**Background**

A consumer toy brand wants a remote control toy humanoid robot for children of six and over, made for it under contract. Children in this range want a figure that dances to its own tunes, lights up and goes where it is sent. The brand's earlier figures either stood still or fell over.

**Goals**

- It glides forwards and backwards at 0.15 m/s or more and turns on the spot.
- When it dances, its legs step in turn. Each foot swings at least 12 mm fore and aft and stays flat on the floor.
- It starts, stops and reverses from full speed without falling.
- Its arms are posed by hand over at least 30° and stay where they are put.
- The remote works from 5 m away in a living room. A clear line of sight may be assumed.

**Constraints**

- Volume: 100,000 sets a year, each a robot and its remote.
- Size: at most 250 mm tall, and 240 mm wide with the arms raised.
- Mass: at most 550 g for robot and remote with cells.
- Supply: AA cells (IEC LR6, up to 14.5 by 50.5 mm) in both; the robot runs at 4.5 V.
- Cell covers open only with a screwdriver, and their screws stay in the covers.
- Use: hard, level indoor floors and tables.
- Misuse: a child leans on the robot and pushes it along with the power off. It must survive 10 N along the floor at either foot.
- Toy safety to EN 71-1 and EN 62115.
- Cost: aim for US$9 a set ex works, without cells.

## Design

**What the feet have to do**

The robot must glide, spin and seem to step, all without falling. True walking means shifting the weight over one foot at a time, which needs more actuators and sensing than US$9 allows. So wheels in the shoes do the moving, and the legs swing because the shoes move. Two drives are the least that can both glide and spin.

The push sets the main load. At a 22 mm tyre, 10 N is 10 × 0.011 = 0.11 N m at the wheels of one shoe. To grip that hard at a friction of 0.8, the floor must press on the foot with about 12.5 N.

**Legs that swing and keep the shoe flat**

A leg on a single hip pin with a fixed ankle would tip the shoe with it. At 10° and a 57.5 mm wheelbase, the toe would lift 57.5 × sin 10° = 10 mm. Each leg is therefore a parallelogram. The white leg hangs on a front peg and a black link on a rear one, both 46 mm between pins, so the shoe stays level. The swing runs from -8.5° to +10° and moves the foot 46 × (sin 8.5° + sin 10°) = 14.8 mm.

One leg must go back as the other goes forward. A 2 mm spring steel rod, 76 mm long, crosses the pelvis in an acetal hub that rocks about an upright axis. Its ends run in upright slots in the legs, and windows in the pelvis walls stop it and so end the stride. This costs one moulding and one wire, where a servo in each hip would cost two motors more.

**A drive that fits in a shoe**

A 130-size brushed motor lies lengthwise in each shoe. A single-start worm turns a 30-tooth wheel, whose 10-tooth pinion turns 21 teeth on the axle: 30 × 21/10 = 63 to 1. At 10,000 rpm the wheels make 159 rpm, and π × 0.022 × 159/60 = 0.18 m/s. A plain spur train would need more stages and would let the robot roll when it stops. The worm holds it still without a brake.

At an assumed efficiency of 0.4, the axle gets 0.7 × 63 × 0.4 = 18 mN m running and 93 mN m at stall. The rear tyres of a shoe carry about 1.2 N, so they slip at 1.2 × 0.8 × 11 = 11 mN m. They slip well before the motor stalls.

The last stage has module 0.7 and teeth 4.2 mm wide. Children do not measure their push, so I size it for 0.3 N m, nearly three times the brief. The estimate there is 29 MPa, still to be tested, and I leave out a slip clutch. Plain 2 mm steel pins run in plastic bores; at this speed and price, ball bearings earn nothing.

**Keeping it upright**

The axles sit towards the heel and a free roller under each toe. I estimate the centre of mass 88 mm up and 19 mm ahead of the axles, so the toes lift at 19/88, or about 0.2 g. The controller ramps each motor over 0.3 s, which asks 0.18/0.3 = 0.6 m/s², or 0.06 g, and an estimated 0.09 g at most with fresh cells. A stud under the heel, 1.2 mm off the floor and 13 mm behind the axle, catches a rearing robot at about 5°.

The three cells weigh 69 g. In the head, 73 mm higher, they would raise the centre of mass by 69 × 73/370 = 14 mm. They stand upright in the back of the torso instead, which leaves the chest free for its lamp.

**Hips and shoulders**

With the leg fully forward, a 10 N push at the foot has a lever of 45 mm against the rod's 9.6 mm. The rod's end takes about 47 N and the hip peg 37 N. The peg is ABS, 5.12 mm across at its root, with a 2.6 mm hole. Loaded 7 mm out, it sees 37 × 7/12.3 = 21 MPa. The 16 mm hip screw runs freely through the peg as a steel core and bites for 6 mm in the pelvis behind it.

Each arm turns on a post between front and back shell. An O-ring with a 2 mm cord, squeezed to 1.65 mm, gives the friction. The arm meets the leg at 17° from hanging and the shoulder hood at 55°, which gives 38° of travel. The width limit caps the arm's length.

**Head, cells and leads**

The legs and the upright cell bay use up the lower 140 mm or so and leave no room for a board above the cells in the chest. The 54 by 26 mm main board therefore goes in the head, with two lamps behind the eyes (not in the model yet), a 28 mm speaker behind slots at the back and an infrared receiver under the crest. Radio would work round corners, but the brief allows a line of sight and infrared is cheaper. The remote has five keys on one silicone mat, a board and two AA cells.

Two leads run down each leg to its motor, through a 5 mm hole level with the hip and slack where the leg swings. All leads are soldered, which saves plugs. They are long enough to wire the housings lying open.

**Made 100,000 times**

At this volume the shells, levers and gears are injection moulded. Shells are ABS with 2 mm walls, which also keeps the mass down; they part at a seam with a lip and carry their own bosses. Lenses are blue polycarbonate. The worm, axle gear, wheels, rollers and hub are acetal, and the step gear is nylon. Tyres are pressed in natural rubber, axles are headed from steel wire and battery contacts are stamped. Both shoes are alike, drive included, so one set of tools serves both feet.

Motors, speaker, switch, receiver, LEDs, O-rings and tapping screws are bought.

**Order of building and service**

1. Close each drive into its case, the case into its shoe, and the leg halves over the shoe's ankle pins.
2. Fit contacts, switch, speaker and crest into the back shell, solder the leads and screw down the board.
3. Lay in ears, rocker and arms, and close the front with ten screws from behind.
4. Push each leg on to its front peg, then the rear one, then the rod, and drive the hip screw.
5. Fit the cells and their cover, then build the remote.

A leg comes off with one screw, but its motor leads stay soldered.

**Check against the brief**

- Speed of 0.15 m/s: met by calculation, 0.18 m/s at 10,000 rpm. The limit needs 8,200 rpm; how far the cells can run down before the motors drop below that is to be measured. Two independent drives turn it on the spot: the toe rollers skid sideways, which at a friction of 0.3 takes 1.2 × 0.3 × 57.5 = 21 N mm, and the tyres can give 2 × 1.2 × 0.8 × 35 = 67 N mm.
- Foot swing of 12 mm, shoe flat: met by geometry, 14.8 mm between the stops. Whether the drives swing the legs the whole way is to be tested.
- Starting and reversing without a fall: to be tested; 0.09 g against about 0.2 g, both estimates.
- Arms over 30°: met, 38°. Whether they hold their pose over time is to be tested.
- Remote at 5 m: to be tested.
- Height: met, 224 mm of 250. Width with arms raised: met, about 210 mm of 240.
- Mass: met on the estimate, 470 g of 550.
- AA cells and 4.5 V: met; the bays have a 14.8 mm pitch for 14.5 mm cells and sprung contacts. Of their 56.3 mm length the plates take 1.8 mm, so a 50.5 mm cell leaves its spring 4 mm.
- Covers: met. Two lugs and a screw hold each one, and the screw's 1.6 mm neck sits in a 1.9 mm hole that its 2.3 mm thread cannot fall through.
- Push of 10 N at a foot: to be tested. The rod bears on only 0.8 mm of the leg's slot, 47/(0.8 × 2) = 29 MPa. If it dents there, that land must be made longer. At a much harder push the hip or the slot gives before the gears.
- EN 71-1 and EN 62115: to be tested. A pull on the toe is the worst case: with pins 25 mm apart, the front peg takes 61/25 = 2.4 times the pull. Without its screw it reaches 40 MPa, about where ABS yields, at 40 × 12.3/(7 × 2.4) = 29 N. If it fails the tests even with its screw, a steel pin must replace the peg.
- Cost: not costed against US$9; mouldings, bought parts and assembly must be priced before release. Two motors, no servos or encoders, infrared, plain bores and identical shoes serve it.

I accept two more limits. The toe stud clears the floor by 1 mm, so carpet and raised joints will stop the robot. Moves are timed, not measured, so a dance drifts as the cells run down.

design.py (build123d, millimetres) builds the pieces and their assembly, and ends with product, the parts list, where each made piece names the folder of its shop programs. Its other words: bodies: what moves as one, the first standing still; joins: how the copies of a body hold; joints: a tree, each at 0 in the pose drawn; holds_by: the pair that keeps a setting, or hand, or load; flexible: thin and springy; stops: copies that meet at the end of a range; loops: pins that close a linkage; couples: gears, screws, belts and cables; rolls: how it runs on the floor; cables: drawn only; order: each copy with the way it comes from, and how far; show: about six seconds of the product at work; along: threaded on before the wire is fixed; beside: lies by the product; yearly: how many are made in a year; spec: the ratings, loads, sizes and flows of such a product; drives: what moves each axis; tools: tool points with their payload. Part 1 of 3:

FILE: design.py
"""Infrared controlled dancing toy robot with its remote: moulded shells, a worm drive in each shoe, legs that swing as parallelograms."""
import math
from bisect import bisect
from functools import cache
from itertools import accumulate

from build123d import *


SIDES = (1, -1)


def pad(x, y, wide, high, r=0):
    return [(x + i * wide / 2, y + j * high / 2, r) for i, j in ((1, -1), (1, 1), (-1, 1), (-1, -1))]


def twin(corners):
    """The whole of a symmetric outline from its +x half."""
    return [*corners, *((-c[0], *c[1:]) for c in corners[::-1] if c[0])]


def handed(corners, side):
    return [(side * c[0], *c[1:]) for c in corners]


def pairs(*spots):
    return [(side * x, y) for x, y in spots for side in SIDES]


# ---------------------------------------------------------------- mouldings
WALL = 2.0
DRAFT, RIB_DRAFT = 1.0, 0.6
LEAN = math.tan(math.radians(2))  # of a sculpted wall at the parting
SINK, UNDER, FAR = 1.0, -0.5, 40  # a form is widest SINK under the parting; a room starts at UNDER; no shell is as deep as FAR
LIP_OUT, LIP_IN, LIP_HIGH, LIP_PLAY = 1.25, 1.95, 1.0, 0.1  # seam lip, measured in from the skin
RELIEF = 0.7  # height of raised panels
SCREW_D, PILOT_D, CLEAR_D, LEAD_IN = 2.3, 1.8, 2.6, 0.3  # tapping screws for plastics
SCREW_LONG, SCREW_USUAL, SCREW_SHORT = 10, 8, 6
BOSS_D, PILOT_DEEP = 4.6, 14
WELL_D, WELL_FLOOR, TUBE_D = 5.0, 2.0, 7.4  # sunk screw heads

# ---------------------------------------------------------------- axes: x across, heights from the floor
EAR_Z = 178
SHOULDER_X, SHOULDER_Z = 48.5, 127
ARM_OUT = 30  # degrees from hanging
LEG_X = 35
HIP = (12, 82)  # ahead of the body's seam, height
LINK_TOP = (-13, 79)
LEG_LONG = 46
ANKLE = (HIP[0], HIP[1] - LEG_LONG)
LINK_FOOT = (LINK_TOP[0], LINK_TOP[1] - LEG_LONG)
ROD_LONG, PIN_D = 76, 2.0
ROD_Z = 70.5  # midway between the pelvis ribs
PRESS_D, TIGHT_D, RUN_D = 1.98, 1.96, 2.2  # bores that grip the knurled axle, that grip the motor's shaft and the rod, and that run on a 2 mm pin

# ---------------------------------------------------------------- body: rows are (place, from, to, depth, fullness)
HEAD_HALF = [(0, 142, 217.3, 34, 2.1), (8, 142.3, 216.6, 33.7, 2.1), (18, 144, 213.5, 32.3, 2.1), (27, 147.5, 208.5, 30, 2.1),
             (34, 150.5, 205.2, 27.7, 2.1), (41, 152.5, 203.5, 25.8, 2.05), (50, 153.2, 202.8, 24.8, 2)]
HEAD = [(-r[0], *r[1:]) for r in HEAD_HALF[:0:-1]] + HEAD_HALF
HEAD_WIDE = 96
CHEST = [(88, -19, 19, 15, 2.4), (93, -25, 25, 21.5, 2.4), (99, -33, 33, 26, 2.4), (105, -38, 38, 28.3, 2.5), (113, -40.5, 40.5, 29.8, 2.5), (121, -41, 41, 30, 2.5),
         (130, -39, 39, 27.5, 2.5), (138, -33.5, 33.5, 23, 2.5), (142, -28, 28, 19.5, 2.4), (145, -22.5, 22.5, 16.5, 2.3), (152, -16, 16, 12, 2.2)]
PELVIS = [58.5, (62.5, -16.5, 16.5, 12, 2.5), (67, -23, 23, 16.7, 2.8), (73, -26.5, 26.5, 20.5, 3.4), (82, -27, 27, 23, 4), (96, -27, 27, 23.5, 4), (108, -26, 26, 21, 4)]
FENDER = [-39.7, (-37.5, 93.2, 101.5, 12.5, 3.5), (-33, 93, 102.5, 17.5, 3.5), (-24, 93, 103, 20, 3.5),
          (24, 93, 103, 20, 3.5), (33, 93, 102.5, 17.5, 3.5), (37.5, 93.2, 101.5, 12.5, 3.5), 39.7]
HOOD = [(26, 124, 137, 8, 2.4), (34, 119.5, 139.5, 12, 2.4), (44, 117.5, 142, 14.5, 2.4), (52, 119.5, 143.7, 14.3, 2.6), (56.5, 125.5, 144.3, 12, 2.8), (58.7, 133, 144, 8, 2.8), 60]
BACK_DEPTH = 0.8  # of the torso's front
FENDER_SCREWS = pairs((32, 98))
BODY_SCREWS = pairs((28, 202), (34.5, 157), (12.5, 65.3)) + FENDER_SCREWS
SHOULDERS = pairs((SHOULDER_X, SHOULDER_Z))
SOCKET_R, SOCKET_HIGH, LUG_HALF, POST_D = 12, 11, 2.7, 6.0
RING_CORD, RING_GAP, LUG_PLAY = 2, 1.65, 0.2  # an O-ring 6 x 2, squeezed, presses each lug on the front socket
RING_FLOOR, SHOULDER_FLOOR = LUG_HALF + LUG_PLAY - RING_GAP, LUG_HALF + 1.4
ROOT_SLOPE = 1.4  # at which the arm thickens outside its socket
HOOD_ROOF = 140.65
FOREHEAD = twin([(17, 193, 7), (30, 213, 0), (30, 225, 0)])
NOSE = twin([(0, 162, 0.8), (4, 166.7, 0.8)])
COLLAR = twin([(11, 134, 9), (18, 143, 0), (18, 147, 0)])
BELT = twin([(11, 69.5, 12), (23, 80.5, 5), (23, 97, 0)])
BUCKLE = twin([(9.5, 78.5, 3), (16, 86, 3), (16, 96, 0)])
BADGE = twin([(3.8, 83, 1), (5.8, 89.5, 1)])
BELT_STUDS, STUD_D = pairs((19.7, 83.5)), 4.4
DIMPLES, DIMPLE_D = pairs((43, 130.5), (47.7, 129.5), (52.4, 128), (17, 139.5), (18.7, 136.2)), 2.0
GILLS, GILL_SIZE, GILL_SLANT = [(36.8, 113), (33.5, 107.5)], (8, 1.4), 35  # grooves in the flanks
EYE_X, EYE_D, EYE_SEAT, IRIS = 20.5, 17.5, 24.5, (9.4, 11.4)
EYE_SCREWS = pairs((5.5, EAR_Z))
CHEST_WINDOW = twin([(12, 99.5, 24), (22.5, 111.5, 6), (31.5, 116.5, 4), (29, 130.5, 9), (20.5, 134, 8), (13.5, 130.5, 5), (9, 119.5, 8)])
CHEST_SEAT, CHEST_LED = 19.5, (0, 109.5)
CHEST_SCREWS = pairs((4.5, 126))
LENS_WALL, LENS_PROUD, LENS_PLAY = 1.5, 0.7, 0.15
EAR_D, EAR_FLANGE_D, EAR_FLANGE, EAR_HIGH = 38, 42, 1.4, 7
EAR_SEAT = HEAD_WIDE / 2 - WALL - 0.4  # face of the ear's flange
CREST_LONG, CREST_WIDE, CREST_HIGH, CREST_FLOOR = 42, 20, 13.5, 210.5
CREST_TAB = (23, 17, 1.3)  # across, along, thick
PEG_D, PEG_ROOT, PEG_END, PEG_BORE, END_PLAY = 5.0, 23, 38, 5.3, 0.2
HIP_COLLAR, LINK_COLLAR = (8.7, 8.4), (7.8, 6.4)  # across, at the pelvis and at the leg
HIP_SCREW, HIP_GRIP = 16, 6  # the screw passes freely through the peg, as its steel core, and bites in the pelvis behind it
HIP_LEAD_IN, LINK_LEAD_IN = 0.6, 1.0
ROCKER_RIBS, ROCKER_RIB = (ROD_Z + 5, ROD_Z - 5), 1.4
ROCKER_D, ROCKER_NECK, ROCKER_FOOT = 12, 5, 8
ROD_WINDOW = 2.35  # each way from the seam; it ends the stride
WIRE_Z, WIRE_HOLE = 82, 5.0  # way of the motor leads
BOARD_SIZE, BOARD_THICK, BOARD_SEAT = (54, 26), 1.2, 4
BOARD_HOLES = pairs((24, 9.5), (24, -9.5))
SPEAKER_Z, SPEAKER_SEAT = 182, 26
SPEAKER_SLOTS = [(189.5, 16), (185.5, 20), (181.5, 20), (177.5, 16), (173.7, 8)]  # height, length
SWITCH_AT, SWITCH_SEAT = (29, 113.5), 12  # in the back shell

# ---------------------------------------------------------------- loudspeaker and slide switch, as sold
SPEAKER_D = 28  # outside diameter
SPEAKER_H = 5  # depth over all
SPEAKER_RIM = 2  # width of the gasket on the rim
SPEAKER_RIM_H = 0.6  # gasket thickness
SPEAKER_TRAY = 2.6  # basket depth, rim to floor
SPEAKER_FLOOR = 22  # diameter of the basket's floor
SPEAKER_CUP = 13.5  # magnet cup diameter
SPEAKER_VENT = 2.2  # vents in the floor
SLIDE_SWITCH_L = 12.7  # body length along the travel
SLIDE_SWITCH_W = 6.9  # body width
SLIDE_SWITCH_H = 8  # body height, along the lever
SLIDE_SWITCH_TURN = 0  # 0: lever up from the board, 90: lever level with the board
SLIDE_SWITCH_MID = 4.0  # height of the body's middle above the board
SLIDE_SWITCH_LEVER = 4  # how far the lever stands out
SLIDE_SWITCH_LEVER_X = 4  # lever size along the travel
SLIDE_SWITCH_LEVER_Y = 3  # lever size across
SLIDE_SWITCH_TRAVEL = 4  # travel from one position to the next
SLIDE_SWITCH_WAYS = 2  # positions
SLIDE_SWITCH_PINS = [[-4.7, 0], [0, 0], [4.7, 0]]  # pins' places on the board, x and y
SLIDE_SWITCH_PEGS = []  # x of the frame's solder legs, if it has them
SLIDE_SWITCH_PIN = 1.2  # pin width

# ---------------------------------------------------------------- battery bays, for IEC LR6 cells
CELL_D, CELL_LONG, CELL_PITCH = 14.3, 50.3, 14.8
CONTACT_THICK, CONTACT_WIDE, CONTACT_HIGH, DIMPLE_HIGH, TAG = 0.4, 11, 15.4, 1.0, (3, 5)
SPRING_D, SPRING_WIRE, SPRING_FITTED, SPRING_FREE = 5, 0.5, 4.2, 7.1
BAY_LONG = CELL_LONG + SPRING_FITTED + DIMPLE_HIGH + 2 * CONTACT_THICK
BAY_WALL, BAY_DEEP = 1.7, 15.6
CELL_HIGH = CELL_D / 2 + 0.1  # of a cell's axis over the floor
BAY_Z, BAY_FLOOR = 105, 10.2  # middle of the robot's bay
COVER_THICK, COVER_PANEL, COVER_SCREW = 1.8, 3.8, -BAY_LONG / 2 - 6
LUG_WIDE, LUG_THICK, LUG_LONG = 5, 1.6, 1.8
NECK_D, NECK_LONG, KEEPER_D, KEEPER_THICK = 1.6, 3.2, 1.9, 0.9  # the cover's screw is captive: its neck runs in a lip narrower than its thread
COVER_GROOVES, COVER_RIBS, COVER_SLIDE = (6, -5, -16), (11.5, -10.5), 2.5

# ---------------------------------------------------------------- arm, from its pivot
UPPER_ARM = [(-41, 3, 15, 6, 2.2), (-37, 0.5, 19.5, 8.5, 2.2), (-34, -1.5, 22.5, 10.5, 2.3), (-29, -3.5, 25.3, 12.3, 2.3), (-21, -4, 26.3, 13, 2.3),
             (-12, -3.5, 24, 12, 2.3), (-3, -1, 19, 9, 2.3), (2, 3, 14.5, 5.5, 2.3), 5]
HAND = [-62.5, (-59, -5.5, 13.5, 8, 2.2), (-54, -8, 18, 11.2, 2.2), (-47, -9, 19.7, 12.5, 2.2), (-40, -7.5, 19, 11.5, 2.2), (-35, -3, 15.5, 8.5, 2.2), (-32, 2, 13, 6, 2.2)]
FINGER = [-5, (-2, -3.6, 3.6, 3.6, 2.2), (2, -3.8, 3.8, 3.8, 2.2), (6, -3, 3, 3.1, 2.2), (9.5, -2, 2, 2.2, 2.2), 11.5]
FINGERS = [(-5, -42.5, 220), (1.5, -56, 200)]  # root and heading of thumb and fingers
FINGERTIP = (5.5, -66.5)
CUFF = [(-8, -25.5), (30, -31.5), (30, -34), (-8, -28)]
ARM_VENT = [(17, -17.5, 1.2), (17, -25, 1.2), (-1, -22.6, 0.9), (-1, -20.2, 0.9)]
VENT_BARS = (3.5, 8, 12.5)
HAND_PLATE = [(8, -39, 4), (17.3, -41, 1.5), (16, -50.5, 8), (10.5, -57.5, 1.5), (0.3, -52, 1.5)]
ARM_SCREWS = [(13, -22), (6, -48)]

# ---------------------------------------------------------------- leg and shoe: x ahead, y up
LEG = [(6, -37, 37, 26.7, 3.2), (16, -34, 35.5, 26.4, 3.2), (26, -29.5, 33, 25.3, 3.2), (36, -24.5, 29.5, 22.5, 2.9), (42, -21.7, 26.7, 19.7, 2.7), (47, -19.5, 24.2, 17.3, 2.4),
       (53, -17.2, 20, 14.3, 2.4), (55, -16.3, 18.6, 13.2, 2.4), (57.5, -16.8, 19.2, 13.9, 2.4), (63, -16.4, 19, 13.7, 2.4), (67.5, -15, 18.2, 12.2, 2.4), (69.5, -14.2, 17.4, 11.3, 2.4),
       (72, -15.3, 18.3, 12.5, 2.4), (77, -16.3, 19, 13.5, 2.4), (83, -13.5, 17, 11.5, 2.4), 89]
HIP_DEPTH, HIP_FLAT = 7, (55, 69)  # the inner half flattens between these heights to pass the pelvis
LEG_ARCH = [(-45, 37, 0), (-20, 36.2, 4), (-15, 9.5, 4), (9, 13, 4), (18, 36.5, 11), (45, 38.5, 0), (45, 0, 0), (-45, 0, 0)]
SHIN_PANEL = [(-15.5, 52.5, 1), (17.5, 52.5, 1), (21, 47, 1), (11, 40.5, 8), (4, 14.5, 8), (-13.5, 14, 8), (-16, 38, 10), (-17.3, 48, 4)]
SHIN_VENTS = [(12, 46, 5.5), (10.3, 41.8, 4.5), (-14.5, 47.5, 2.6), (-14.5, 43.3, 2.8), (-14.3, 39, 3)]
THIGH_PAD, KNEE_PAD = (-2.5, 77.5, 11, 5.5, 2.7), (1, 62, 21, 9, 2)
ANKLE_DISC, DISC_D, DISC_TOP = (-4.5, 25), 18, 28
DISC_MARKS = (-30, -100)
HIP_EYE_D, HIP_WELL_D = 10.2, 7.5
LEG_SCREWS = [(13.5, 49), (-12.8, 47.5)]
LINK_HEAD_D, LINK_HEAD_HALF, LINK_EYE_D, LINK_HALF = 11, 4.5, 8.6, 2.3
# the link keeps close to the line of its pins, and is deepest where it bows round the leg's rear screw
LINK_BAR = [(-15, 75, 0), (-11.3, 72.5, 3), (-11.3, 58.5, 4), (-8.4, 53, 4), (-8.4, 41.3, 4), (-15, 35, 0), (-11, 29.8, 0), (1, 38.5, 6), (1, 55, 6), (-4.5, 61.5, 4), (-4.5, 75, 6), (-10, 82, 0)]
LINK_WEB = 1.8  # of its I section
LINK_POCKET = [(-9.3, 71.5, 1), (-9.3, 59, 4), (-6.4, 53.5, 4), (-6.4, 36, 1), (-1, 39.6, 4), (-1, 54.3, 4), (-6.5, 60.8, 4), (-6.5, 71.5, 1)]
LINK_NOTCH = [(-6.7, 68.3, 3), (-6.7, 95, 0), (-25, 95, 0), (-25, 68.3, 0)]
ROD_SLOT, ROD_LAND, ROD_FUNNEL, FUNNEL_WALL = (2.4, 8), 0.8, 2, 1.2  # a funnel leads the rod to its slot at the leg's seam
TRUNNION_D, TRUNNION_SEAT, TRUNNION_END = 5.0, 15, 18.6
SHOE_WAIST = 9  # height of the shoe's widest line
SHOE = [-36.8, *((x, 2 * SHOE_WAIST - top, top, half, 2.8) for x, top, half in
                 [(-34, 22.5, 15), (-30, 26, 18.6), (-24, 28, 20.6), (-12, 30, 21.8), (10, 32, 22.3), (28, 29.8, 22), (36.5, 25.8, 20), (43, 20.3, 15)]), 48]
INSTEP = [-19.8, (-17.3, 23, 35.5, 7.5, 2.4), (-12.5, 20.5, 39, 11.5, 2.4), (0, 19, 42.5, 14.5, 2.5), (12, 19, 43.5, 14.8, 2.5), (20, 19, 40.5, 14, 2.5), (25, 20, 36, 11.5, 2.5), 28.5]
SOLE_Z, SOLE_THICK, WELT_TOP, TOE_CAP = 2.0, 1.8, 6.5, (33, 12)
WELT = [(-50, -5, 0), (60, -5, 0), (60, TOE_CAP[1], 0), (*TOE_CAP, 2), (TOE_CAP[0], WELT_TOP, 0), (-50, WELT_TOP, 0)]
VAMP_RIB = (22, 15, 18, 2, 0.9)
# studs under heel and toe: place, height over the floor, diameter, half length; the heel's stays clear as the shoe settles on its drive, and ends a rearing
SKIDS = [(-34.3, 1.2, 4.4, 7), (44.6, 1, 3.4, 4)]
SHOE_SCREW, CASE_PEG, TOE_SCREW = (20, 7.8), (2.2, 7.8), (36, 17.5)
JOURNAL_D = 4.6
ROLLER_X, ROLLER_D, ROLLER_HALF = 36.5, 11, 7

# ---------------------------------------------------------------- foot drive
WORM_MODULE, MODULE, PRESSURE, BACKLASH, SHIFT = 0.5, 0.7, 20, 0.1, 0.25  # a coarse last stage: 29 MPa at 0.3 N m, when a child leans on the robot and pushes it
WORM_WHEEL_TEETH, PINION_TEETH, AXLE_TEETH = 30, 10, 21
RATIO = WORM_WHEEL_TEETH * AXLE_TEETH / PINION_TEETH
WORM_PITCH_D, WORM_LONG = 5, 10
TYRE_D, TYRE_WIDE, RIM_D, WHEEL_WIDE, WHEEL_IN, TREADS = 22, 4, 17, 5, 8.3, 24
TYRE_SHOULDER = 1.2  # its radius keeps the stretched tyre off the inside of the heel
AXLE = (-21, TYRE_D / 2)
STEP = (AXLE[0] + MODULE * ((PINION_TEETH + AXLE_TEETH) / 2 + SHIFT), AXLE[1])
MOTOR_Z = STEP[1] + (WORM_MODULE * WORM_WHEEL_TEETH + WORM_PITCH_D) / 2 + 0.05
MOTOR_FACE, WORM_GAP = -0.3, 3.4
MOTOR_D, MOTOR_FLATS, MOTOR_LONG, MOTOR_CAP, MOTOR_TABS = 20.1, 15.1, 25, 5, 3  # size 130
MOTOR_BOSS_D, MOTOR_BOSS_HIGH, MOTOR_SHAFT, MOTOR_TAB_X = 6.1, 1.6, 9, 6.6
GEAR_HALF, WORM_WHEEL_HALF, AXLE_GEAR_FROM, HUB_D = 5.8, 1.25, 1.6, 4.4
GEAR_WEB, GEAR_RIM_D = 1.8, 9.4  # inside the axle gear's rim
CASE_ROOM, CASE_WALL, CASE_PAD, KEEL, THRUST_D = 6.3, 1.2, 8.0, 1.6, 4.4
CASE_POCKET = [(-29.4, 2.6, 8.3), (-1.6, 2.6, 8.3), (-1.6, 24.6, 0.6), (-14.8, 24.6, 1), (-14.8, 19.4, 1.8), (-29.4, 19.4, 8.3)]
CASE_SCREWS, CASE_PINS = [(10.6, 7.8), (-19.5, 23.3)], [(6.2, 7.8), (15, 7.8)]
AXLE_LONG, GEAR_PIN_LONG, ROLLER_PIN_LONG = 26, 14.5, 23

# ---------------------------------------------------------------- remote, from the middle of its head
REMOTE_HEAD = [-32.3, (-28, -14, 13.5, 8, 2.4), (-20, -21, 20, 11.5, 2.5), (-10, -24.5, 23.5, 13.5, 2.6), (0, -25.5, 24.5, 14, 2.6),
               (10, -24.5, 23.5, 13.5, 2.6), (20, -21, 20, 11.5, 2.5), (28, -14, 13.5, 8, 2.4), 32.3]
REMOTE_GRIP = [-76, (-71.5, -16.5, 16.5, 8.5, 2.6), (-66, -22, 22, 11, 2.7), (-57, -24.3, 24.3, 12.5, 2.7), (-42, -23.3, 23.3, 12.5, 2.7), (-26, -21, 21, 12, 2.7), (-10, -20, 20, 10.5, 2.7)]
REMOTE_BACK_DEPTH, GRIP_FULLER = 1.5, 1.4  # against its front, round the battery box
REMOTE_CAP = twin([(0, 18.3, 60), (22, 21.5, 0), (22, 30, 0)])
REMOTE_EAR = [(26.5, 0, 14), (33, 14, 0), (40, 14, 0), (40, -14, 0), (33, -14, 0)]
REMOTE_BUTTON = [(29.8, 0, 6), (34, 7, 0), (40, 7, 0), (40, -7, 0), (34, -7, 0)]  # in the middle of each ear
GRIP_PANEL = [(30, -21, 0), (13, -29, 12), (7.5, -48, 30), (12.5, -66, 7), (30, -70, 0)]
GRIP_GROOVES = (-33, -39.5, -46, -52.5, -59)
KEY_Y, ROUND_KEY, ROUND_KEY_D = -2, (0, -32), 10
SIDE_KEY = [(9.5, 10, 1), (17.5, 6.8, 8), (21, 0, 6), (17.5, -6.8, 8), (9.5, -10, 1)]
UP_KEY = [(0, 5, 2), (7.3, 1.6, 0.8), (6, 11.3, 1.2), (-6, 11.3, 1.2), (-7.3, 1.6, 0.8)]
KEY_PADS = [(0, KEY_Y + 8.2), (0, KEY_Y - 8.2), (-14.5, KEY_Y), (14.5, KEY_Y), ROUND_KEY]
KEY_PROUD, KEY_PLAY, KEY_WALL, KEY_TRAVEL, MAT_THICK = 1.3, 0.3, 1.2, 0.8, 1.8
WEB_SPAN, WEB_THICK, STEM_D = 1.6, 0.55, 4.4  # about 3 N on a key
MAT_POSTS = [(0, KEY_Y), *pairs((16, -13.5), (6, -24.5))]
PILOT_LAMP, IR_LED_Y = (0, 15.5), 20.2
REMOTE_SEAT = 4.1  # key side of the remote's board
REMOTE_BOARD = twin([(9, -45, 2), (9, -15.5, 2), (17.5, -15.5, 3), (24.2, -9.5, 5), (24.2, 4, 2), (15.5, 10, 2), (15.5, 17.7, 3)])
MAT = twin([(8, -40, 3), (8, -15, 2), (17.5, -15, 3), (24.2, -9, 5), (24.2, 3.8, 4), (12.5, 10.3, 2), (7.6, 12.2, 2)])
REMOTE_BOARD_SCREWS = [*pairs((10.5, 14)), (0, -20.5)]
REMOTE_SCREWS = [*pairs((23.5, 9.5)), (0, -70.3)]
REMOTE_BAY_Y, REMOTE_BAY_FLOOR = -35.3, 2.4
REMOTE_AT = (150, -25)  # where it lies on the floor

# ---------------------------------------------------------------- solder pads of the leads, in each board's own frame
WIRE_D = 0.9
PAD_ROW, PAD_PITCH = 10.5, 2.5
MAIN_PADS = {name: [(x + k * PAD_PITCH, row * PAD_ROW) for k in range(count)] for name, x, row, count in
             [("supply", -11, -1, 2), ("right motor", -4.5, -1, 2), ("left motor", 2, -1, 2), ("chest lamp", 8.5, -1, 2), ("speaker", 15, -1, 2), ("receiver", -5.5, 1, 3)]}
REMOTE_PADS = {"supply": pairs((2.5, -42.3)), "emitter": pairs((2.5, 14))}
RECEIVER_SIZE, RECEIVER_X = (6, 7, 3.5), -3

# ---------------------------------------------------------------- ranges and ratings
ARM_RANGE, STRIDE = (-13, 25), (-8.5, 10)
MOTOR_RPM, MOTOR_RATED, MOTOR_STALL = 10000, 0.0007, 0.0037  # under load; N m
GEAR_EFFICIENCY = 0.4


# ---------------------------------------------------------------- forms
# A shell is drawn with its parting on z = 0 and its outside toward +z, the way the mould opens.
# It is an outside (the filled skin) less an inside (the room, from which bosses and ribs are spared).

def section(x, a, b, depth, n, upright):
    """Half a superellipse across a row: a to b wide, leaning in for draft from just under the parting."""
    mid, half, high = (a + b) / 2, (b - a) / 2, depth + SINK
    lean = min(LEAN * high, 0.3 * half)
    spot = (lambda u, v, w: Vector(v, u, w)) if upright else Vector
    turns = [k * math.pi / 200 for k in range(201)]
    rise = [math.sin(t) ** (2 / n) if 0 < k < 200 else 0 for k, t in enumerate(turns)]
    fine = [(mid + (half - lean * r) * math.copysign(abs(math.cos(t)) ** (2 / n), math.cos(t)), high * r - SINK) for t, r in zip(turns, rise)]
    run = [0, *accumulate(map(math.dist, fine, fine[1:]))]
    inner = [(bisect(run, s := run[-1] * k / 14) - 1, s) for k in range(1, 14)]
    points = [fine[0], *([p + (q - p) * (s - run[i]) / (run[i + 1] - run[i]) for p, q in zip(fine[i], fine[i + 1])] for i, s in inner), fine[-1]]
    ways = [spot(0, -lean, way * high).normalized() * (run[-1] / 14) for way in (1, -1)]
    arch = Edge.make_spline([spot(x, *p) for p in points], ways, parameters=list(range(15)), scale=False)
    return Wire([arch, Edge.make_line(spot(x, *fine[-1]), spot(x, *fine[0]))])


def even(rows, count):
    """Rows at even steps, on curves that pass through the given ones and never overshoot them."""
    steps = [math.hypot(b[0] - a[0], max(abs(v - u) for u, v in zip(a[1:4], b[1:4]))) for a, b in zip(rows, rows[1:])]
    rates = [[(v - u) / h for u, v in zip(a, b)] for a, b, h in zip(rows, rows[1:], steps)]
    slopes = [rates[0], *([2 * p * q / (p + q) if p * q > 0 else 0 for p, q in zip(a, b)] for a, b in zip(rates, rates[1:])), rates[-1]]
    run, out = [0, *accumulate(steps)], []
    for i in range(count):
        k = min(bisect(run, s := i * run[-1] / (count - 1)), len(steps)) - 1
        t, h = (s - run[k]) / steps[k], steps[k]
        out.append([(1 + 2 * t) * (1 - t) ** 2 * a + t * (1 - t) ** 2 * h * p + t * t * (3 - 2 * t) * b + t * t * (t - 1) * h * q
                    for a, b, p, q in zip(rows[k], rows[k + 1], slopes[k], slopes[k + 1])])
    return out


def laid(rows, wall):
    """The rows (x, a, b, depth, n) of a form, moved in by wall. A bare number at either end is the tip of a rounded end."""
    def tip(x, row):
        mid, half = (row[1] + row[2]) / 2, (row[2] - row[1]) / 2
        return [(x + (row[0] - x) * f ** 2.2, mid - f * half, mid + f * half, f * (row[3] + SINK) - SINK, row[4]) for f in (0.15, 0.3, 0.5, 0.75)]
    shut = [not isinstance(r, tuple) for r in (rows[0], rows[-1])]
    given = [r for r in rows if isinstance(r, tuple)]
    given = (tip(rows[0], given[0]) if shut[0] else []) + given + (tip(rows[-1], given[-1])[::-1] if shut[1] else [])
    if not wall:
        return given
    fine, way, out = even(given, 600), math.copysign(1, wall), []
    first, last = fine[0][0] + wall * shut[0], fine[-1][0] - wall * shut[1]
    for k in range(41):
        x = first + (last - first) * (0.001 + 0.998 * (1 - math.cos(math.pi * k / 40)) / 2)
        near = [(r, math.sqrt(wall ** 2 - (r[0] - x) ** 2)) for r in fine if abs(r[0] - x) < abs(wall)]
        a, b, depth = (side * way * min(side * way * r[i] - d for r, d in near) for i, side in ((1, -1), (2, 1), (3, 1)))
        if b - a > 1 and depth + SINK > 0.5:
            out.append((x, a, b, depth, near[len(near) // 2][0][4]))
    return out


def form(rows, wall=0, upright=False, count=26):
    """The smooth half body through the rows, along x or upright along y. With a wall, the room inside it; with a negative one, the level of a raised panel."""
    whole = Solid.make_loft([section(*r, upright) for r in even(laid(rows, wall), count)])
    return whole.split(Plane.XY.offset(UNDER if wall > 0 else 0), Keep.TOP)


def outline(corners, grow, z):
    """A closed outline through corners (x, y, radius), moved outward by grow."""
    points = [Vector(c[0], c[1], z) for c in corners]
    hand = math.copysign(1, sum(p.X * q.Y - q.X * p.Y for p, q in zip(points, points[1:] + points[:1])))
    bends = []
    for k, p in enumerate(points):
        a, b = (p - points[k - 1]).normalized(), (points[(k + 1) % len(points)] - p).normalized()
        turn = math.atan2(a.cross(b).Z, a.dot(b))
        out = Vector(a.Y + b.Y, -a.X - b.X).normalized() * hand
        p, convex = p + out * (grow / math.cos(turn / 2)), math.copysign(1, turn * hand)
        r = max(corners[k][2] + grow * convex, 0.1) if len(corners[k]) > 2 and corners[k][2] else 0
        leg = r * abs(math.tan(turn / 2))
        bends.append((p - a * leg, p - out * (convex * r * (1 / math.cos(turn / 2) - 1)), p + b * leg, r))
    edges = []
    for (start, middle, end, r), after in zip(bends, bends[1:] + bends[:1]):
        edges += ([Edge.make_three_point_arc(start, middle, end)] if r else []) + [Edge.make_line(end, after[0])]
    return Wire(edges)


def prism(corners, z0, z1=FAR, draft=DRAFT, grow=0):
    """The outline at z0, drawn to z1. It narrows on its way by the draft, or widens if that is negative."""
    return Solid.make_loft([outline(corners, grow, z0), outline(corners, grow - abs(z1 - z0) * math.tan(math.radians(draft)), z1)], True)


def turned(profile, at=(0, 0, 0), axis=(0, 0, 1)):
    """A solid of revolution from points (radius, height)."""
    face = Face(Wire.make_polygon([(r, 0, z) for r, z in profile]))
    return Plane(at, z_dir=axis).location * Solid.revolve(face, 360, Axis.Z)


def peg(x, y, d, z0, z1=FAR, draft=DRAFT):
    """A round of diameter d at z0, drafted toward z1 like a prism."""
    return turned([(0, z0), (d / 2, z0), (d / 2 - abs(z1 - z0) * math.tan(math.radians(draft)), z1), (0, z1)], (x, y, 0))


def ring(x, y, inner, outer, z0, z1=FAR):
    """A round rib that thickens toward the wall it stands on."""
    more = (z1 - z0) * math.tan(math.radians(RIB_DRAFT))
    return turned([(inner / 2, z0), (outer / 2, z0), (outer / 2 + more, z1), (inner / 2 - more, z1)], (x, y, 0))


def rib(x, y, wide, high, z0=0):
    return prism(pad(x, y, wide, high), z0, FAR, -RIB_DRAFT)


def pilot(bore, z0, deep):
    """(radius, height) of a cored hole from its mouth to its end: it has its size a little way in."""
    way, slope = math.copysign(1, deep), math.tan(math.radians(RIB_DRAFT))
    return [(bore / 2 + LEAD_IN, z0), (bore / 2 + 3 * slope, z0 + way * LEAD_IN), (bore / 2 + (3 + LEAD_IN - abs(deep)) * slope, z0 + deep), (0, z0 + deep)]


def boss(x, y, z0=0, d=BOSS_D, bore=PILOT_D, deep=PILOT_DEEP):
    """A boss with its pilot hole and lead-in; the hole ends on the wall if that comes first."""
    root = d / 2 + (FAR - z0) * math.tan(math.radians(RIB_DRAFT))
    return turned([*pilot(bore, z0, deep)[::-1], (d / 2, z0), (root, FAR), (0, FAR)], (x, y, 0))


def well(x, y, floor=WELL_FLOOR):
    """The counterbore that sinks a screw's head."""
    return peg(x, y, WELL_D, floor, FAR, -RIB_DRAFT)


def tube(x, y, z0=0, floor=WELL_FLOOR):
    """The wall round a well."""
    return peg(x, y, TUBE_D, z0, FAR, -RIB_DRAFT)


def screw_hole(x, y, floor=WELL_FLOOR):
    return peg(x, y, CLEAR_D, UNDER / 2, floor + 0.5, 0)


def rim(solids):
    """What the solids cover on the parting plane."""
    faces = [Pos(0, 0, -f.center().Z) * f for s in solids for f in [s.faces().filter_by(GeomType.PLANE).sort_by(Axis.Z)[0]]]
    faces = [f if f.normal_at().Z > 0 else -f for f in faces]
    return Sketch() + faces


def tongue(forms, gaps):
    """The lip that stands out of one half's seam; forms(wall) gives the shell's bodies."""
    band = rim(forms(LIP_OUT)) - rim(forms(LIP_IN)) - [Face(outline(g, 0, 0)) for g in gaps]
    return [Solid.extrude(f, (0, 0, -LIP_HIGH)) for f in band.faces() if f.area > 2]


def rebate(forms, gaps):
    """The step that takes the other half's lip."""
    band = rim(forms(LIP_OUT - LIP_PLAY)) - [Face(outline(g, -0.4, 0)) for g in gaps]
    return [Solid.extrude(Pos(0, 0, UNDER / 2) * f, (0, 0, LIP_HIGH + LIP_PLAY - UNDER / 2)) for f in band.faces()]


def shell(outside, inside, lips=()):
    with BuildPart() as piece:
        add(outside)
        add(inside, mode=Mode.SUBTRACT)
        if lips:
            add(lips)
    return piece.part


def other_hand(part):
    with BuildPart() as piece:
        add(part)
        mirror(about=Plane.YZ, mode=Mode.REPLACE)
    return piece.part


# ---------------------------------------------------------------- head and torso

def deeper(rows, factor, fuller=0):
    return [(*r[:3], r[3] * factor, r[4] + fuller) if isinstance(r, tuple) else r for r in rows]


@cache
def head(wall=0):
    return form(HEAD, wall)


@cache
def chest(wall=0, depth=1):
    return form(deeper(CHEST, depth), wall, upright=True)


@cache
def pelvis(wall=0, depth=1):
    return form(deeper(PELVIS, depth), wall, upright=True)


@cache
def hoods(wall=0):
    hood = form(HOOD, wall)
    return [hood, hood.mirror(Plane.YZ)]


def sockets(wall=0):
    """The round shoulder housings under the hoods."""
    r, top = SOCKET_R - wall, SOCKET_HIGH - wall
    face = Face(Plane.XZ.location * outline([(0, 1, 0), (r + 0.1, 1, 0), (r - 0.3, top, 6.5 - wall), (0, top, 0)], 0, 0))
    return [Pos(x, y) * Solid.revolve(face, 360, Axis.Z) for x, y in SHOULDERS]


def body_forms(wall, depth=1):
    """Head, chest and pelvis, which carry the seam's lip."""
    return [head(wall), chest(wall, depth), pelvis(wall, depth)]


BODY_GAPS = [pad(0, 215, 30, 20), *(pad(x, y, w, h) for (x0, y, w, h) in [(48, EAR_Z, 14, 60), (45, 125, 28, 33), (34, 96, 22, 16), (27, 76, 10, 19), (28, 204, 11, 14), (34.5, 155, 11, 14), (13, 63, 10, 12)] for x in (x0, -x0))]


def trough(grow=0):
    return prism(pad(0, CREST_FLOOR + 10, CREST_WIDE + 0.4, 20), -1, FAR, -DRAFT, grow)


def arm_root(grow):
    """The room that an arm's lug and root sweep round their pivot."""
    return turned([(0, UNDER), (26, UNDER), (26, LUG_HALF + (26 - SOCKET_R - grow) * ROOT_SLOPE), (SOCKET_R + grow, LUG_HALF), (0, LUG_HALF)])


def hip_pegs(hip, hub, collar, nose):
    """The two pegs that a shell carries for the legs, with a collar against the leg's hub and a pointed nose."""
    r, shoulder = PEG_D / 2, LEG_X - hub - END_PLAY
    profile = [(0, PEG_ROOT), (collar[0] / 2, PEG_ROOT), (collar[1] / 2, shoulder), (r + 0.06, shoulder), (r - 0.06, PEG_END - nose), (r - 0.06 - 0.7 * nose, PEG_END), (0, PEG_END)]
    return [turned(profile, (0, hip[1], abs(hip[0])), (side, 0, 0)) for side in SIDES]


def peg_bores(hip, deep, free=0):
    """A cored hole in each peg; over its free length it clears a screw."""
    mouth = [(CLEAR_D / 2, PEG_END)] if free else []
    return [turned([(0, PEG_END), *mouth, *pilot(PILOT_D + 0.05, PEG_END - free, free - deep)], (0, hip[1], abs(hip[0])), (side, 0, 0)) for side in SIDES]


def body_outside(depth):
    """What front and back have in common."""
    with BuildPart() as skin:
        add(head())
        add(prism(pad(0, EAR_Z, HEAD_WIDE, 100), -1), mode=Mode.INTERSECT)  # flats for the ears
        fillet([e for f in skin.faces().filter_by(lambda f: abs(f.normal_at().X) > 0.99) for e in f.edges() if e.center().Z > 1], 1.6)
        for part in (chest(0, depth), pelvis(0, depth), form(deeper(FENDER, depth)), *hoods(), *sockets()):
            add(part)
    return skin.part


def body_inside(depth, lug_play=0):
    with BuildPart() as room:
        add(head(WALL))
        add(prism(pad(0, EAR_Z, HEAD_WIDE - 2 * WALL, 100), -1), mode=Mode.INTERSECT)
        add(trough(WALL), mode=Mode.SUBTRACT)
        for part in (chest(WALL, depth), pelvis(WALL, depth), form(deeper(FENDER, depth), WALL), *hoods(WALL), *sockets(WALL)):
            add(part)
        for side in SIDES:  # the rib behind each ear's flange
            add(rib(side * (EAR_SEAT - EAR_FLANGE - 1), EAR_Z, 1.1, 60), mode=Mode.SUBTRACT)
            add(turned([(0, 38), (EAR_D / 2 + LENS_PLAY, 38), (EAR_D / 2 + LENS_PLAY, 49), (0, 49)], (0, EAR_Z, -0.1), (side, 0, 0)).split(Plane.XY.offset(UNDER), Keep.TOP))
        add(prism(pad(0, CREST_FLOOR + CREST_TAB[2] + 0.3 - 4, CREST_TAB[0] + 2.6, 8), UNDER, CREST_TAB[1] / 2 + 0.2))  # window for the crest's tabs and the receiver
        for (x, y), side in zip(SHOULDERS, SIDES):  # ribbed sockets
            add(ring(x, y, 2 * SOCKET_R - 4.6, 2 * SOCKET_R - 1.6, LUG_HALF + lug_play, 18), mode=Mode.SUBTRACT)
            add([prism(pad(x, y, w, h), LUG_HALF + 0.4, 18, -RIB_DRAFT) for w, h in ((21, 1.1), (1.1, 21))], mode=Mode.SUBTRACT)
            add(peg(x, y, 2 * SOCKET_R + 0.9, UNDER, LUG_HALF + lug_play))
            add(Pos(x, y, lug_play) * arm_root(0.3) & prism(pad(x + side * 12, HOOD_ROOF - 16, 24, 32), UNDER, 30))
        for z, d in zip(ROCKER_RIBS, (ROCKER_NECK, ROCKER_FOOT)):  # saddles of the rocker
            add(rib(0, z, 22, ROCKER_RIB) - turned([(0, -3), (d / 2 + 0.15, -3), (d / 2 + 0.15, 3), (0, 3)], (0, z, 0), (0, 1, 0)), mode=Mode.SUBTRACT)
        for side in SIDES:  # ways for the rod and the motor leads
            add(prism(pad(side * 24.5, ROD_Z, 8, 3.2), UNDER, ROD_WINDOW))
            add(prism(pad(side * 25.5, WIRE_Z, 6, WIRE_HOLE), UNDER, WIRE_HOLE / 2))
    return room.part


def eye_cups(grow, z0):
    return [peg(x, y, EYE_D + 2 * grow, z0) for x, y in pairs((EYE_X, EAR_Z))]


@cache
def front_outside():
    with BuildPart() as skin:
        add(body_outside(1))
        add(head(-1) & prism(FOREHEAD, -1))
        add(trough(), mode=Mode.SUBTRACT)
        add(prism(NOSE, 20, FAR, -DRAFT) - head(0.6), mode=Mode.SUBTRACT)
        add(prism(COLLAR, 19, FAR, -DRAFT) - chest(0.6) - head(-0.4), mode=Mode.SUBTRACT)
        for level, panel in enumerate((BELT, BUCKLE, BADGE), 1):
            add(pelvis(-0.6 * level) & prism(panel, 5))
        for x, y in BELT_STUDS:
            add(pelvis(-1.2) & peg(x, y, STUD_D, 15))
        for x, y in DIMPLES:
            add(peg(x, y, DIMPLE_D, 8, FAR, -DRAFT) - (hoods(0.5)[x < 0] if abs(x) > 30 else chest(0.6)), mode=Mode.SUBTRACT)
        gill = prism(pad(0, 0, *GILL_SIZE, 0.6), 3, 28, -DRAFT)
        add([Pos(x, y) * Rot(0, 0, -math.copysign(GILL_SLANT, x)) * gill - chest(0.6) for x, y in pairs(*GILLS)], mode=Mode.SUBTRACT)
        add(hip_pegs(HIP, HIP_DEPTH, HIP_COLLAR, LEAD_IN))
        add(peg_bores(HIP, HIP_SCREW + 0.7, HIP_SCREW - HIP_GRIP), mode=Mode.SUBTRACT)
    return skin.part


@cache
def front_inside():
    with BuildPart() as room:
        add(body_inside(1))
        add([boss(x, y) for x, y in BODY_SCREWS], mode=Mode.SUBTRACT)
        add([rib(x, y + side * 3, BOSS_D - 0.4, 3.2, 0.2) for x, y in FENDER_SCREWS for side in SIDES], mode=Mode.SUBTRACT)  # these bosses join both walls
        add([peg(x, y, POST_D, 0, FAR, -RIB_DRAFT) for x, y in SHOULDERS], mode=Mode.SUBTRACT)  # posts of the arms
        add([turned([(0, 0), *pilot(PILOT_D, 0, SOCKET_HIGH - WALL)], (x, y, 0)) for x, y in SHOULDERS])
        add([rib(side * (PEG_END - HIP_SCREW + 2.3), HIP[1], 8, BOSS_D, HIP[0] - BOSS_D / 2) for side in SIDES], mode=Mode.SUBTRACT)  # takes the hip screw's end
        add([boss(x, y, EYE_SEAT) for x, y in EYE_SCREWS] + [boss(x, y, CHEST_SEAT) for x, y in CHEST_SCREWS], mode=Mode.SUBTRACT)
        add(eye_cups(LENS_PLAY, EYE_SEAT - 1))
        add(prism(CHEST_WINDOW, CHEST_SEAT - 6, 34, grow=LENS_PLAY + 0.1))
    return room.part


@cache
def front_lip():
    return tongue(body_forms, BODY_GAPS)


def make_front_shell():
    return shell(front_outside(), front_inside(), front_lip())


# ---------------------------------------------------------------- battery bays: the floor is z = 0, the cover's lugs lie at +y

def cell_places(cells):
    return [CELL_PITCH * ((cells - 1) / 2 - k) for k in range(cells)]


def bay_wide(cells):
    return cells * CELL_PITCH + 0.2


def lug_places(cells):
    return [cell_places(cells)[0], cell_places(cells)[-1]]


def contact_places(cells):
    """(x, end, bridging) of each plate; the first is the plus terminal and the last the minus one."""
    x = cell_places(cells)
    return [(x[0], 1, False), *(((x[k] + x[k + 1]) / 2, -(-1) ** k, True) for k in range(cells - 1)), (x[-1], (-1) ** cells, False)]


def bay_box(cells, foot):
    """The box as it stands out of the back, with the wall that takes the lugs and the boss for the cover's screw."""
    wide, long = bay_wide(cells) + 2 * BAY_WALL, BAY_LONG + 2 * BAY_WALL
    with BuildPart() as box:
        add(prism(pad(0, LUG_LONG / 2, wide, long + LUG_LONG, 2.5), BAY_DEEP + COVER_PANEL, foot, -RIB_DRAFT))
        add(prism(pad(0, BAY_LONG / 2 + 0.15 - 40, 70, 80), BAY_DEEP, FAR, -DRAFT), mode=Mode.SUBTRACT)
        add(prism(pad(0, COVER_SCREW + 1.2, 6.4, 8.8, 3.1), BAY_DEEP, foot + 3, -DRAFT))
    return box.part


def bay_pocket(cells):
    """The room for the cells, with cradle ribs and the slots that hold the contact plates."""
    with BuildPart() as pocket:
        add(prism(pad(0, 0, bay_wide(cells), BAY_LONG, 0.6), 0, FAR, -RIB_DRAFT))
        for x in cell_places(cells)[1:]:
            add(prism(pad(x + CELL_PITCH / 2, 0, 1.2, 34), -1, 3), mode=Mode.SUBTRACT)
        for x, end, bridging in contact_places(cells):
            reach = (CONTACT_WIDE + CELL_PITCH * bridging) / 2
            for side in SIDES:
                claw = [(reach - 1, CONTACT_THICK), (reach, CONTACT_THICK), (reach, -1), (reach + 2.6, -1), (reach + 2.6, 1.6), (reach - 1, 1.6)]
                add(prism([(x + side * u, end * (BAY_LONG / 2 - v)) for u, v in claw], -0.5, 8.5, RIB_DRAFT), mode=Mode.SUBTRACT)
    return pocket.part


def bay_back(cells):
    """The box as it stands into the shell."""
    return prism(pad(0, LUG_LONG / 2, bay_wide(cells) + 2 * BAY_WALL - 0.3, BAY_LONG + 2 * BAY_WALL + LUG_LONG - 0.3, 2.2), -BAY_WALL, FAR, -RIB_DRAFT)


def bay_openings(cells):
    """Slots for the terminals' tags and the cover's lugs, and the pilot hole of the cover's screw."""
    tags = [prism(pad(x, end * (BAY_LONG / 2 - 0.4), TAG[0] + 0.4, 1.2), -BAY_WALL - 1.2, 0.5) for x, end, bridging in contact_places(cells) if not bridging]
    lugs = [prism(pad(x, BAY_LONG / 2 + LUG_LONG / 2, LUG_WIDE + 0.8, LUG_LONG + 0.8), -BAY_WALL - 1, BAY_DEEP + LUG_THICK + 0.15, RIB_DRAFT) for x in lug_places(cells)]
    return [*tags, *lugs, peg(0, COVER_SCREW, PILOT_D + 0.3, 0, BAY_DEEP + 0.5, RIB_DRAFT)]


BAY = Pos(0, BAY_Z, BAY_FLOOR)  # in the back shell


@cache
def back_outside():
    with BuildPart() as skin:
        add(body_outside(BACK_DEPTH))
        add(head(-1) & prism(FOREHEAD, -1))
        add(trough(), mode=Mode.SUBTRACT)
        add(BAY * bay_box(3, -3))
        add(BAY * bay_pocket(3), mode=Mode.SUBTRACT)
        add(prism(pad(*SWITCH_AT, 8, 15, 2), SWITCH_SEAT + 1.5, FAR, -DRAFT), mode=Mode.SUBTRACT)
        add([well(x, y) for x, y in BODY_SCREWS] + [well(x, y, SHOULDER_FLOOR) for x, y in SHOULDERS], mode=Mode.SUBTRACT)
        add(hip_pegs(LINK_TOP, LINK_HEAD_HALF, LINK_COLLAR, LINK_LEAD_IN))
        add(peg_bores(LINK_TOP, 11), mode=Mode.SUBTRACT)
    return skin.part


@cache
def back_inside():
    with BuildPart() as room:
        add(body_inside(BACK_DEPTH, LUG_PLAY))
        add(rebate(lambda wall: body_forms(wall, BACK_DEPTH), BODY_GAPS))
        add(BAY * bay_back(3), mode=Mode.SUBTRACT)
        add(prism(pad(0, 85, 60, 17), BAY_FLOOR - BAY_WALL + 0.2, FAR, -DRAFT), mode=Mode.SUBTRACT)  # the box joins the pelvis walls
        add([tube(x, y) for x, y in BODY_SCREWS], mode=Mode.SUBTRACT)
        for x, y in SHOULDERS:
            add([peg(x, y, POST_D + 1.8 * RING_CORD, LUG_HALF + LUG_PLAY, FAR, -RIB_DRAFT), peg(x, y, POST_D, 0, 4, -RIB_DRAFT)], mode=Mode.SUBTRACT)
        add([screw_hole(x, y) for x, y in BODY_SCREWS] + [screw_hole(x, y, SHOULDER_FLOOR) for x, y in SHOULDERS])
        add([boss(x, EAR_Z + y, BOARD_SEAT) for x, y in BOARD_HOLES], mode=Mode.SUBTRACT)
        r = SPEAKER_D / 2  # seat of the speaker
        add(turned([(r + 0.15, SPEAKER_SEAT - 2), (r + 1.3, SPEAKER_SEAT - 2), (r + 1.5, FAR), (r - 1.6, FAR), (r - 1.3, SPEAKER_SEAT), (r + 0.1, SPEAKER_SEAT)], (0, SPEAKER_Z, 0)), mode=Mode.SUBTRACT)
        add([prism(pad(0, z, long, 2.1, 1), 27, 36) for z, long in SPEAKER_SLOTS])
        add(prism(pad(SWITCH_AT[0] - 0.7, SWITCH_AT[1], 11, 17.4, 1), SWITCH_SEAT - 4, FAR, -DRAFT), mode=Mode.SUBTRACT)  # pocket of the switch
        add(prism(pad(*SWITCH_AT, SLIDE_SWITCH_W + 0.15, SLIDE_SWITCH_L + 0.15), SWITCH_SEAT, SWITCH_SEAT - 5, -RIB_DRAFT))
        add(prism(pad(*SWITCH_AT, SLIDE_SWITCH_LEVER_Y + 1, SLIDE_SWITCH_LEVER_X + SLIDE_SWITCH_TRAVEL + 1, 0.5), SWITCH_SEAT - 1, SWITCH_SEAT + 2))
        add([BAY * part for part in bay_openings(3)])
    return room.part


def make_back_shell():
    return shell(back_outside(), back_inside())


def cover_outside(cells):
    wide, long = bay_wide(cells) + 2 * BAY_WALL, BAY_LONG + BAY_WALL
    with BuildPart() as skin:
        add(prism([(x, y, 2.5 if y < 0 else 0.8) for x, y, _ in pad(0, -BAY_WALL / 2, wide, long)], 0, COVER_THICK, 3))
        add(prism(pad(0, 0.8, wide - 2.4, long - 5, 3), 1, COVER_PANEL, 20))
        add([prism(pad(x, BAY_LONG / 2 + LUG_LONG - 1.5, LUG_WIDE, 3, 0.5), 0, LUG_THICK, 3) for x in lug_places(cells)])
        add(prism(pad(0, COVER_SCREW + 2, 7.6, 11.6, 3.7), 0, COVER_THICK, 3))
        add([prism(pad(0, y, wide - 10, 6.4, 3), COVER_PANEL - 0.7, 5, -20) for y in COVER_GROOVES], mode=Mode.SUBTRACT)
        add([prism(pad(x, 17.5, 8, 6, 0.6), COVER_PANEL - 0.5, 5, -10) for x in lug_places(cells)], mode=Mode.SUBTRACT)
    return skin.part


def cover_inside(cells):
    with BuildPart() as room:
        add(prism(pad(0, 0.8, bay_wide(cells) - 2, BAY_LONG - 6.5, 2), UNDER, COVER_PANEL - WALL - 0.05, 20))
        add([prism(pad(0, y, bay_wide(cells) - 6, 1.2), 0, 3, -DRAFT) for y in COVER_RIBS], mode=Mode.SUBTRACT)
        # backed out, the screw's thread comes up under the lip and lifts the cover's end 4 mm about the lugs, which frees it
        add(peg(0, COVER_SCREW, CLEAR_D, UNDER / 2, COVER_THICK - KEEPER_THICK, 0))
        add(peg(0, COVER_SCREW, KEEPER_D, 0, COVER_THICK + 0.5, 0))
    return room.part


def cover_ribs(cells):
    """They keep the cells down."""
    return [prism(pad(0, y, bay_wide(cells) - 6, 1.2), 0, CELL_HIGH + CELL_D / 2 + 0.35 - BAY_DEEP) for y in COVER_RIBS]


def make_battery_cover():
    return shell(cover_outside(3), cover_inside(3), cover_ribs(3))


# ---------------------------------------------------------------- lenses: each is drawn from the plane of its rim

EYE_BASE, CHEST_BASE = EYE_SEAT - LENS_WALL, CHEST_SEAT - LENS_WALL


def eye_outside():
    with BuildPart() as skin:
        add([head(-LENS_PROUD) & cup for cup in eye_cups(0, EYE_SEAT - 1)])
        add([ring(x, y, *IRIS, EYE_SEAT) - head(-0.4) for x, y in pairs((EYE_X, EAR_Z))], mode=Mode.SUBTRACT)
        add([peg(x, y, EYE_D + 2, EYE_BASE, EYE_SEAT) for x, y in pairs((EYE_X, EAR_Z))])
        add(prism(pad(0, EAR_Z, 2 * EYE_X, 9), EYE_BASE, EYE_SEAT))  # bridge
    return skin.part


def eye_inside():
    with BuildPart() as room:
        add([head(LENS_WALL - LENS_PROUD) & cup for cup in eye_cups(-LENS_WALL, EYE_BASE + UNDER)])
        add([peg(x, y, CLEAR_D, EYE_BASE + UNDER, EYE_SEAT + 0.5, 0) for x, y in EYE_SCREWS])
    return room.part


def make_eye_lens():
    return shell(eye_outside(), eye_inside())


def chest_lens_outside():
    with BuildPart() as skin:
        add(chest(-LENS_PROUD) & prism(CHEST_WINDOW, CHEST_BASE, 34))
        add(prism(pad(0, 124.5, 30, 11, 1), CHEST_BASE, CHEST_SEAT))  # web for the screws
    return skin.part

def chest_lens_inside():
    with BuildPart() as room:
        add(chest(LENS_WALL - LENS_PROUD) & prism(CHEST_WINDOW, CHEST_BASE + UNDER, 34, grow=-LENS_WALL))
        add(ring(*CHEST_LED, 5.3, 7.5, CHEST_BASE), mode=Mode.SUBTRACT)  # socket of a 5 mm LED
        add([peg(x, y, CLEAR_D, CHEST_BASE + UNDER, CHEST_SEAT + 0.5, 0) for x, y in CHEST_SCREWS])
    return room.part


def make_chest_lens():
    return shell(chest_lens_outside(), chest_lens_inside())


def make_ear_disc():
    r, side = EAR_D / 2, EAR_HIGH - 2.2
    with BuildPart() as ear:
        with BuildSketch(Plane.XZ):
            with BuildLine():
                Polyline((r - 0.1, side), (r, EAR_FLANGE), (EAR_FLANGE_D / 2 - 0.05, EAR_FLANGE), (EAR_FLANGE_D / 2, 0), (r - LENS_WALL, 0), (r - LENS_WALL - 0.1, side - LENS_WALL + 0.3))
                TangentArc((0, EAR_HIGH), (r - 0.1, side), tangent=(1, 0))
                TangentArc((0, EAR_HIGH - LENS_WALL), (r - LENS_WALL - 0.1, side - LENS_WALL + 0.3), tangent=(1, 0))
                Line((0, EAR_HIGH), (0, EAR_HIGH - LENS_WALL))
            make_face()
        revolve(axis=Axis.Z)
        fillet(ear.edges().filter_by(GeomType.CIRCLE).filter_by_position(Axis.Z, side - 0.01, side + 0.01), 1.2)
    return ear.part


def crest(wall=0):
    half, r = CREST_LONG / 2, CREST_WIDE / 2
    rows = [(k * half, -w * r, w * r, h * CREST_HIGH, 2.3) for k, w, h in ((-0.8, 0.7, 0.58), (-0.5, 0.95, 0.86), (0, 1, 1), (0.5, 0.95, 0.86), (0.8, 0.7, 0.58))]
    return form([-half, *rows, half], wall, upright=True)


def crest_outside():
    with BuildPart() as skin:
        add(crest())
        add(prism(pad(0, 0, *CREST_TAB[:2], 1.5), 0, CREST_TAB[2]))
    return skin.part


def make_crest_lens():
    return shell(crest_outside(), crest(LENS_WALL))


# ---------------------------------------------------------------- arms: x points away from the body

@cache
def arm_forms(wall):
    return [form(UPPER_ARM, wall, upright=True), form(HAND, wall, upright=True)]


ARM_GAPS = [pad(0, 0, 44, 30)]


@cache
def arm_outside(front):
    with BuildPart() as skin:
        add(arm_forms(0)[0])
        add(arm_forms(-RELIEF)[0] & prism(CUFF, -1))
        if front:
            vent = prism(ARM_VENT, 1, 15, -DRAFT) - [prism(pad(x, ARM_VENT[2][1], 1.6, 16), 0, 16) for x in VENT_BARS]
            add(vent - arm_forms(0.6)[0], mode=Mode.SUBTRACT)
        add(turned([(0, LUG_HALF - 0.3), (SOCKET_R + 0.6, LUG_HALF - 0.3), (SOCKET_R + 12.6, LUG_HALF - 0.3 + 12 * ROOT_SLOPE), (0, 30)]), mode=Mode.SUBTRACT)
        add(peg(0, 0, 2 * SOCKET_R, 0, LUG_HALF))  # lug
        add(arm_forms(0)[1])
        add([Pos(x, y) * Rot(0, 0, turn) * form(FINGER, count=14) for x, y, turn in FINGERS])
        if front:
            add(arm_forms(-RELIEF)[1] & prism(HAND_PLATE, 1))
        else:
            add([well(x, y) for x, y in ARM_SCREWS], mode=Mode.SUBTRACT)
            add(peg(0, 0, POST_D + 2.5 * RING_CORD, RING_FLOOR, LUG_HALF + 1, -DRAFT), mode=Mode.SUBTRACT)  # seat of the friction ring
    return skin.part


@cache
def arm_inside(front):
    with BuildPart() as room:
        add(arm_forms(WALL)[0])
        add(turned([(0, -1), (SOCKET_R + 2, -1), (SOCKET_R + 2.1, 1), (SOCKET_R + 14.1, 1 + 12 * ROOT_SLOPE), (0, 30)]), mode=Mode.SUBTRACT)
        add(arm_forms(WALL)[1])
        if front:
            add([boss(x, y) for x, y in ARM_SCREWS], mode=Mode.SUBTRACT)
        else:
            add(rebate(arm_forms, ARM_GAPS))
            add([tube(x, y) for x, y in ARM_SCREWS], mode=Mode.SUBTRACT)
            add([screw_hole(x, y) for x, y in ARM_SCREWS])
        add(peg(0, 0, POST_D + 0.35, UNDER, LUG_HALF + 0.5, 0))
    return room.part


@cache
def arm_lip():
    return tongue(arm_forms, ARM_GAPS)


@cache
def make_left_arm_front():
    return shell(arm_outside(True), arm_inside(True), arm_lip())


def make_right_arm_front():
    return other_hand(make_left_arm_front())


@cache
def make_right_arm_back():
    return shell(arm_outside(False), arm_inside(False))


def make_left_arm_back():
    return other_hand(make_right_arm_back())


# ---------------------------------------------------------------- legs

@cache
def leg(wall, outer):
    rows = LEG
    if not outer:
        share = lambda z: min(max((z - HIP_FLAT[0]) / (HIP_FLAT[1] - HIP_FLAT[0]), 0), 1) ** 1.5
        rows = [(*r[:3], r[3] + (HIP_DEPTH - 0.2 - r[3]) * share(r[0]), r[4] + 1.2 * share(r[0])) for r in LEG[:-1]] + LEG[-1:]
    return form(rows, wall, upright=True, count=48)


LEG_GAPS = [pad(0, 20, 90, 40), pad(-15, 82, 21, 31), pad(*HIP, 14, 15), pad(-15, LEG_SCREWS[1][1], 12, 11), pad(17, LEG_SCREWS[0][1], 12, 11)]
HIP_SEAT = PEG_END - LEG_X - END_PLAY  # floor of the hip screw's well


def rod_funnel(grow=0, z0=-1):
    slot, slope = pad(0, ROD_Z, *ROD_SLOT, 0.5), math.tan(math.radians(DRAFT))
    levels = [(z0, z0 * slope), (ROD_LAND, ROD_LAND * slope), (HIP_DEPTH, ROD_FUNNEL), (2 * HIP_DEPTH, ROD_FUNNEL + HIP_DEPTH * slope)]
    return Solid.make_loft([outline(slot, grow + wider, z) for z, wider in levels], True)


@cache
def leg_outside(outer):
    x, y = ANKLE_DISC
    with BuildPart() as skin:
        add(leg(0, outer))
        add(leg(-RELIEF, outer) & prism(SHIN_PANEL, 2))
        add(turned([(0, 21), (DISC_D / 2 + 1.8, 21), (DISC_D / 2 + 1.4, DISC_TOP - 1.4), (DISC_D / 2, DISC_TOP - 1.1), (DISC_D / 2 - 0.6, DISC_TOP - 0.2), (0, DISC_TOP)], (x, y, 0)))
        add([Pos(x, y + 1.5) * Rot(0, 0, turn) * prism(pad(4, 0, 9, 1.1), DISC_TOP - 0.6, DISC_TOP + 1, -5) for turn in DISC_MARKS], mode=Mode.SUBTRACT)
        add(peg(*HIP, HIP_EYE_D, 0, HIP_DEPTH))
        if outer:
            add([leg(-RELIEF, outer) & prism(pad(*panel), 6) for panel in (THIGH_PAD, KNEE_PAD)])
            for u, v, long in SHIN_VENTS:
                add(prism(pad(u, v, long, 1.5, 0.7), 4, FAR, -RIB_DRAFT) - leg(0.2, outer), mode=Mode.SUBTRACT)
            add(peg(*HIP, HIP_WELL_D, HIP_SEAT, FAR, -DRAFT), mode=Mode.SUBTRACT)
        else:
            add([well(u, v) for u, v in LEG_SCREWS], mode=Mode.SUBTRACT)
            add(rod_funnel(), mode=Mode.SUBTRACT)
            add(peg(*HIP, PEG_BORE - 0.2, HIP_DEPTH - HIP_LEAD_IN - 0.1, HIP_DEPTH + 0.5, -45), mode=Mode.SUBTRACT)
    return skin.part
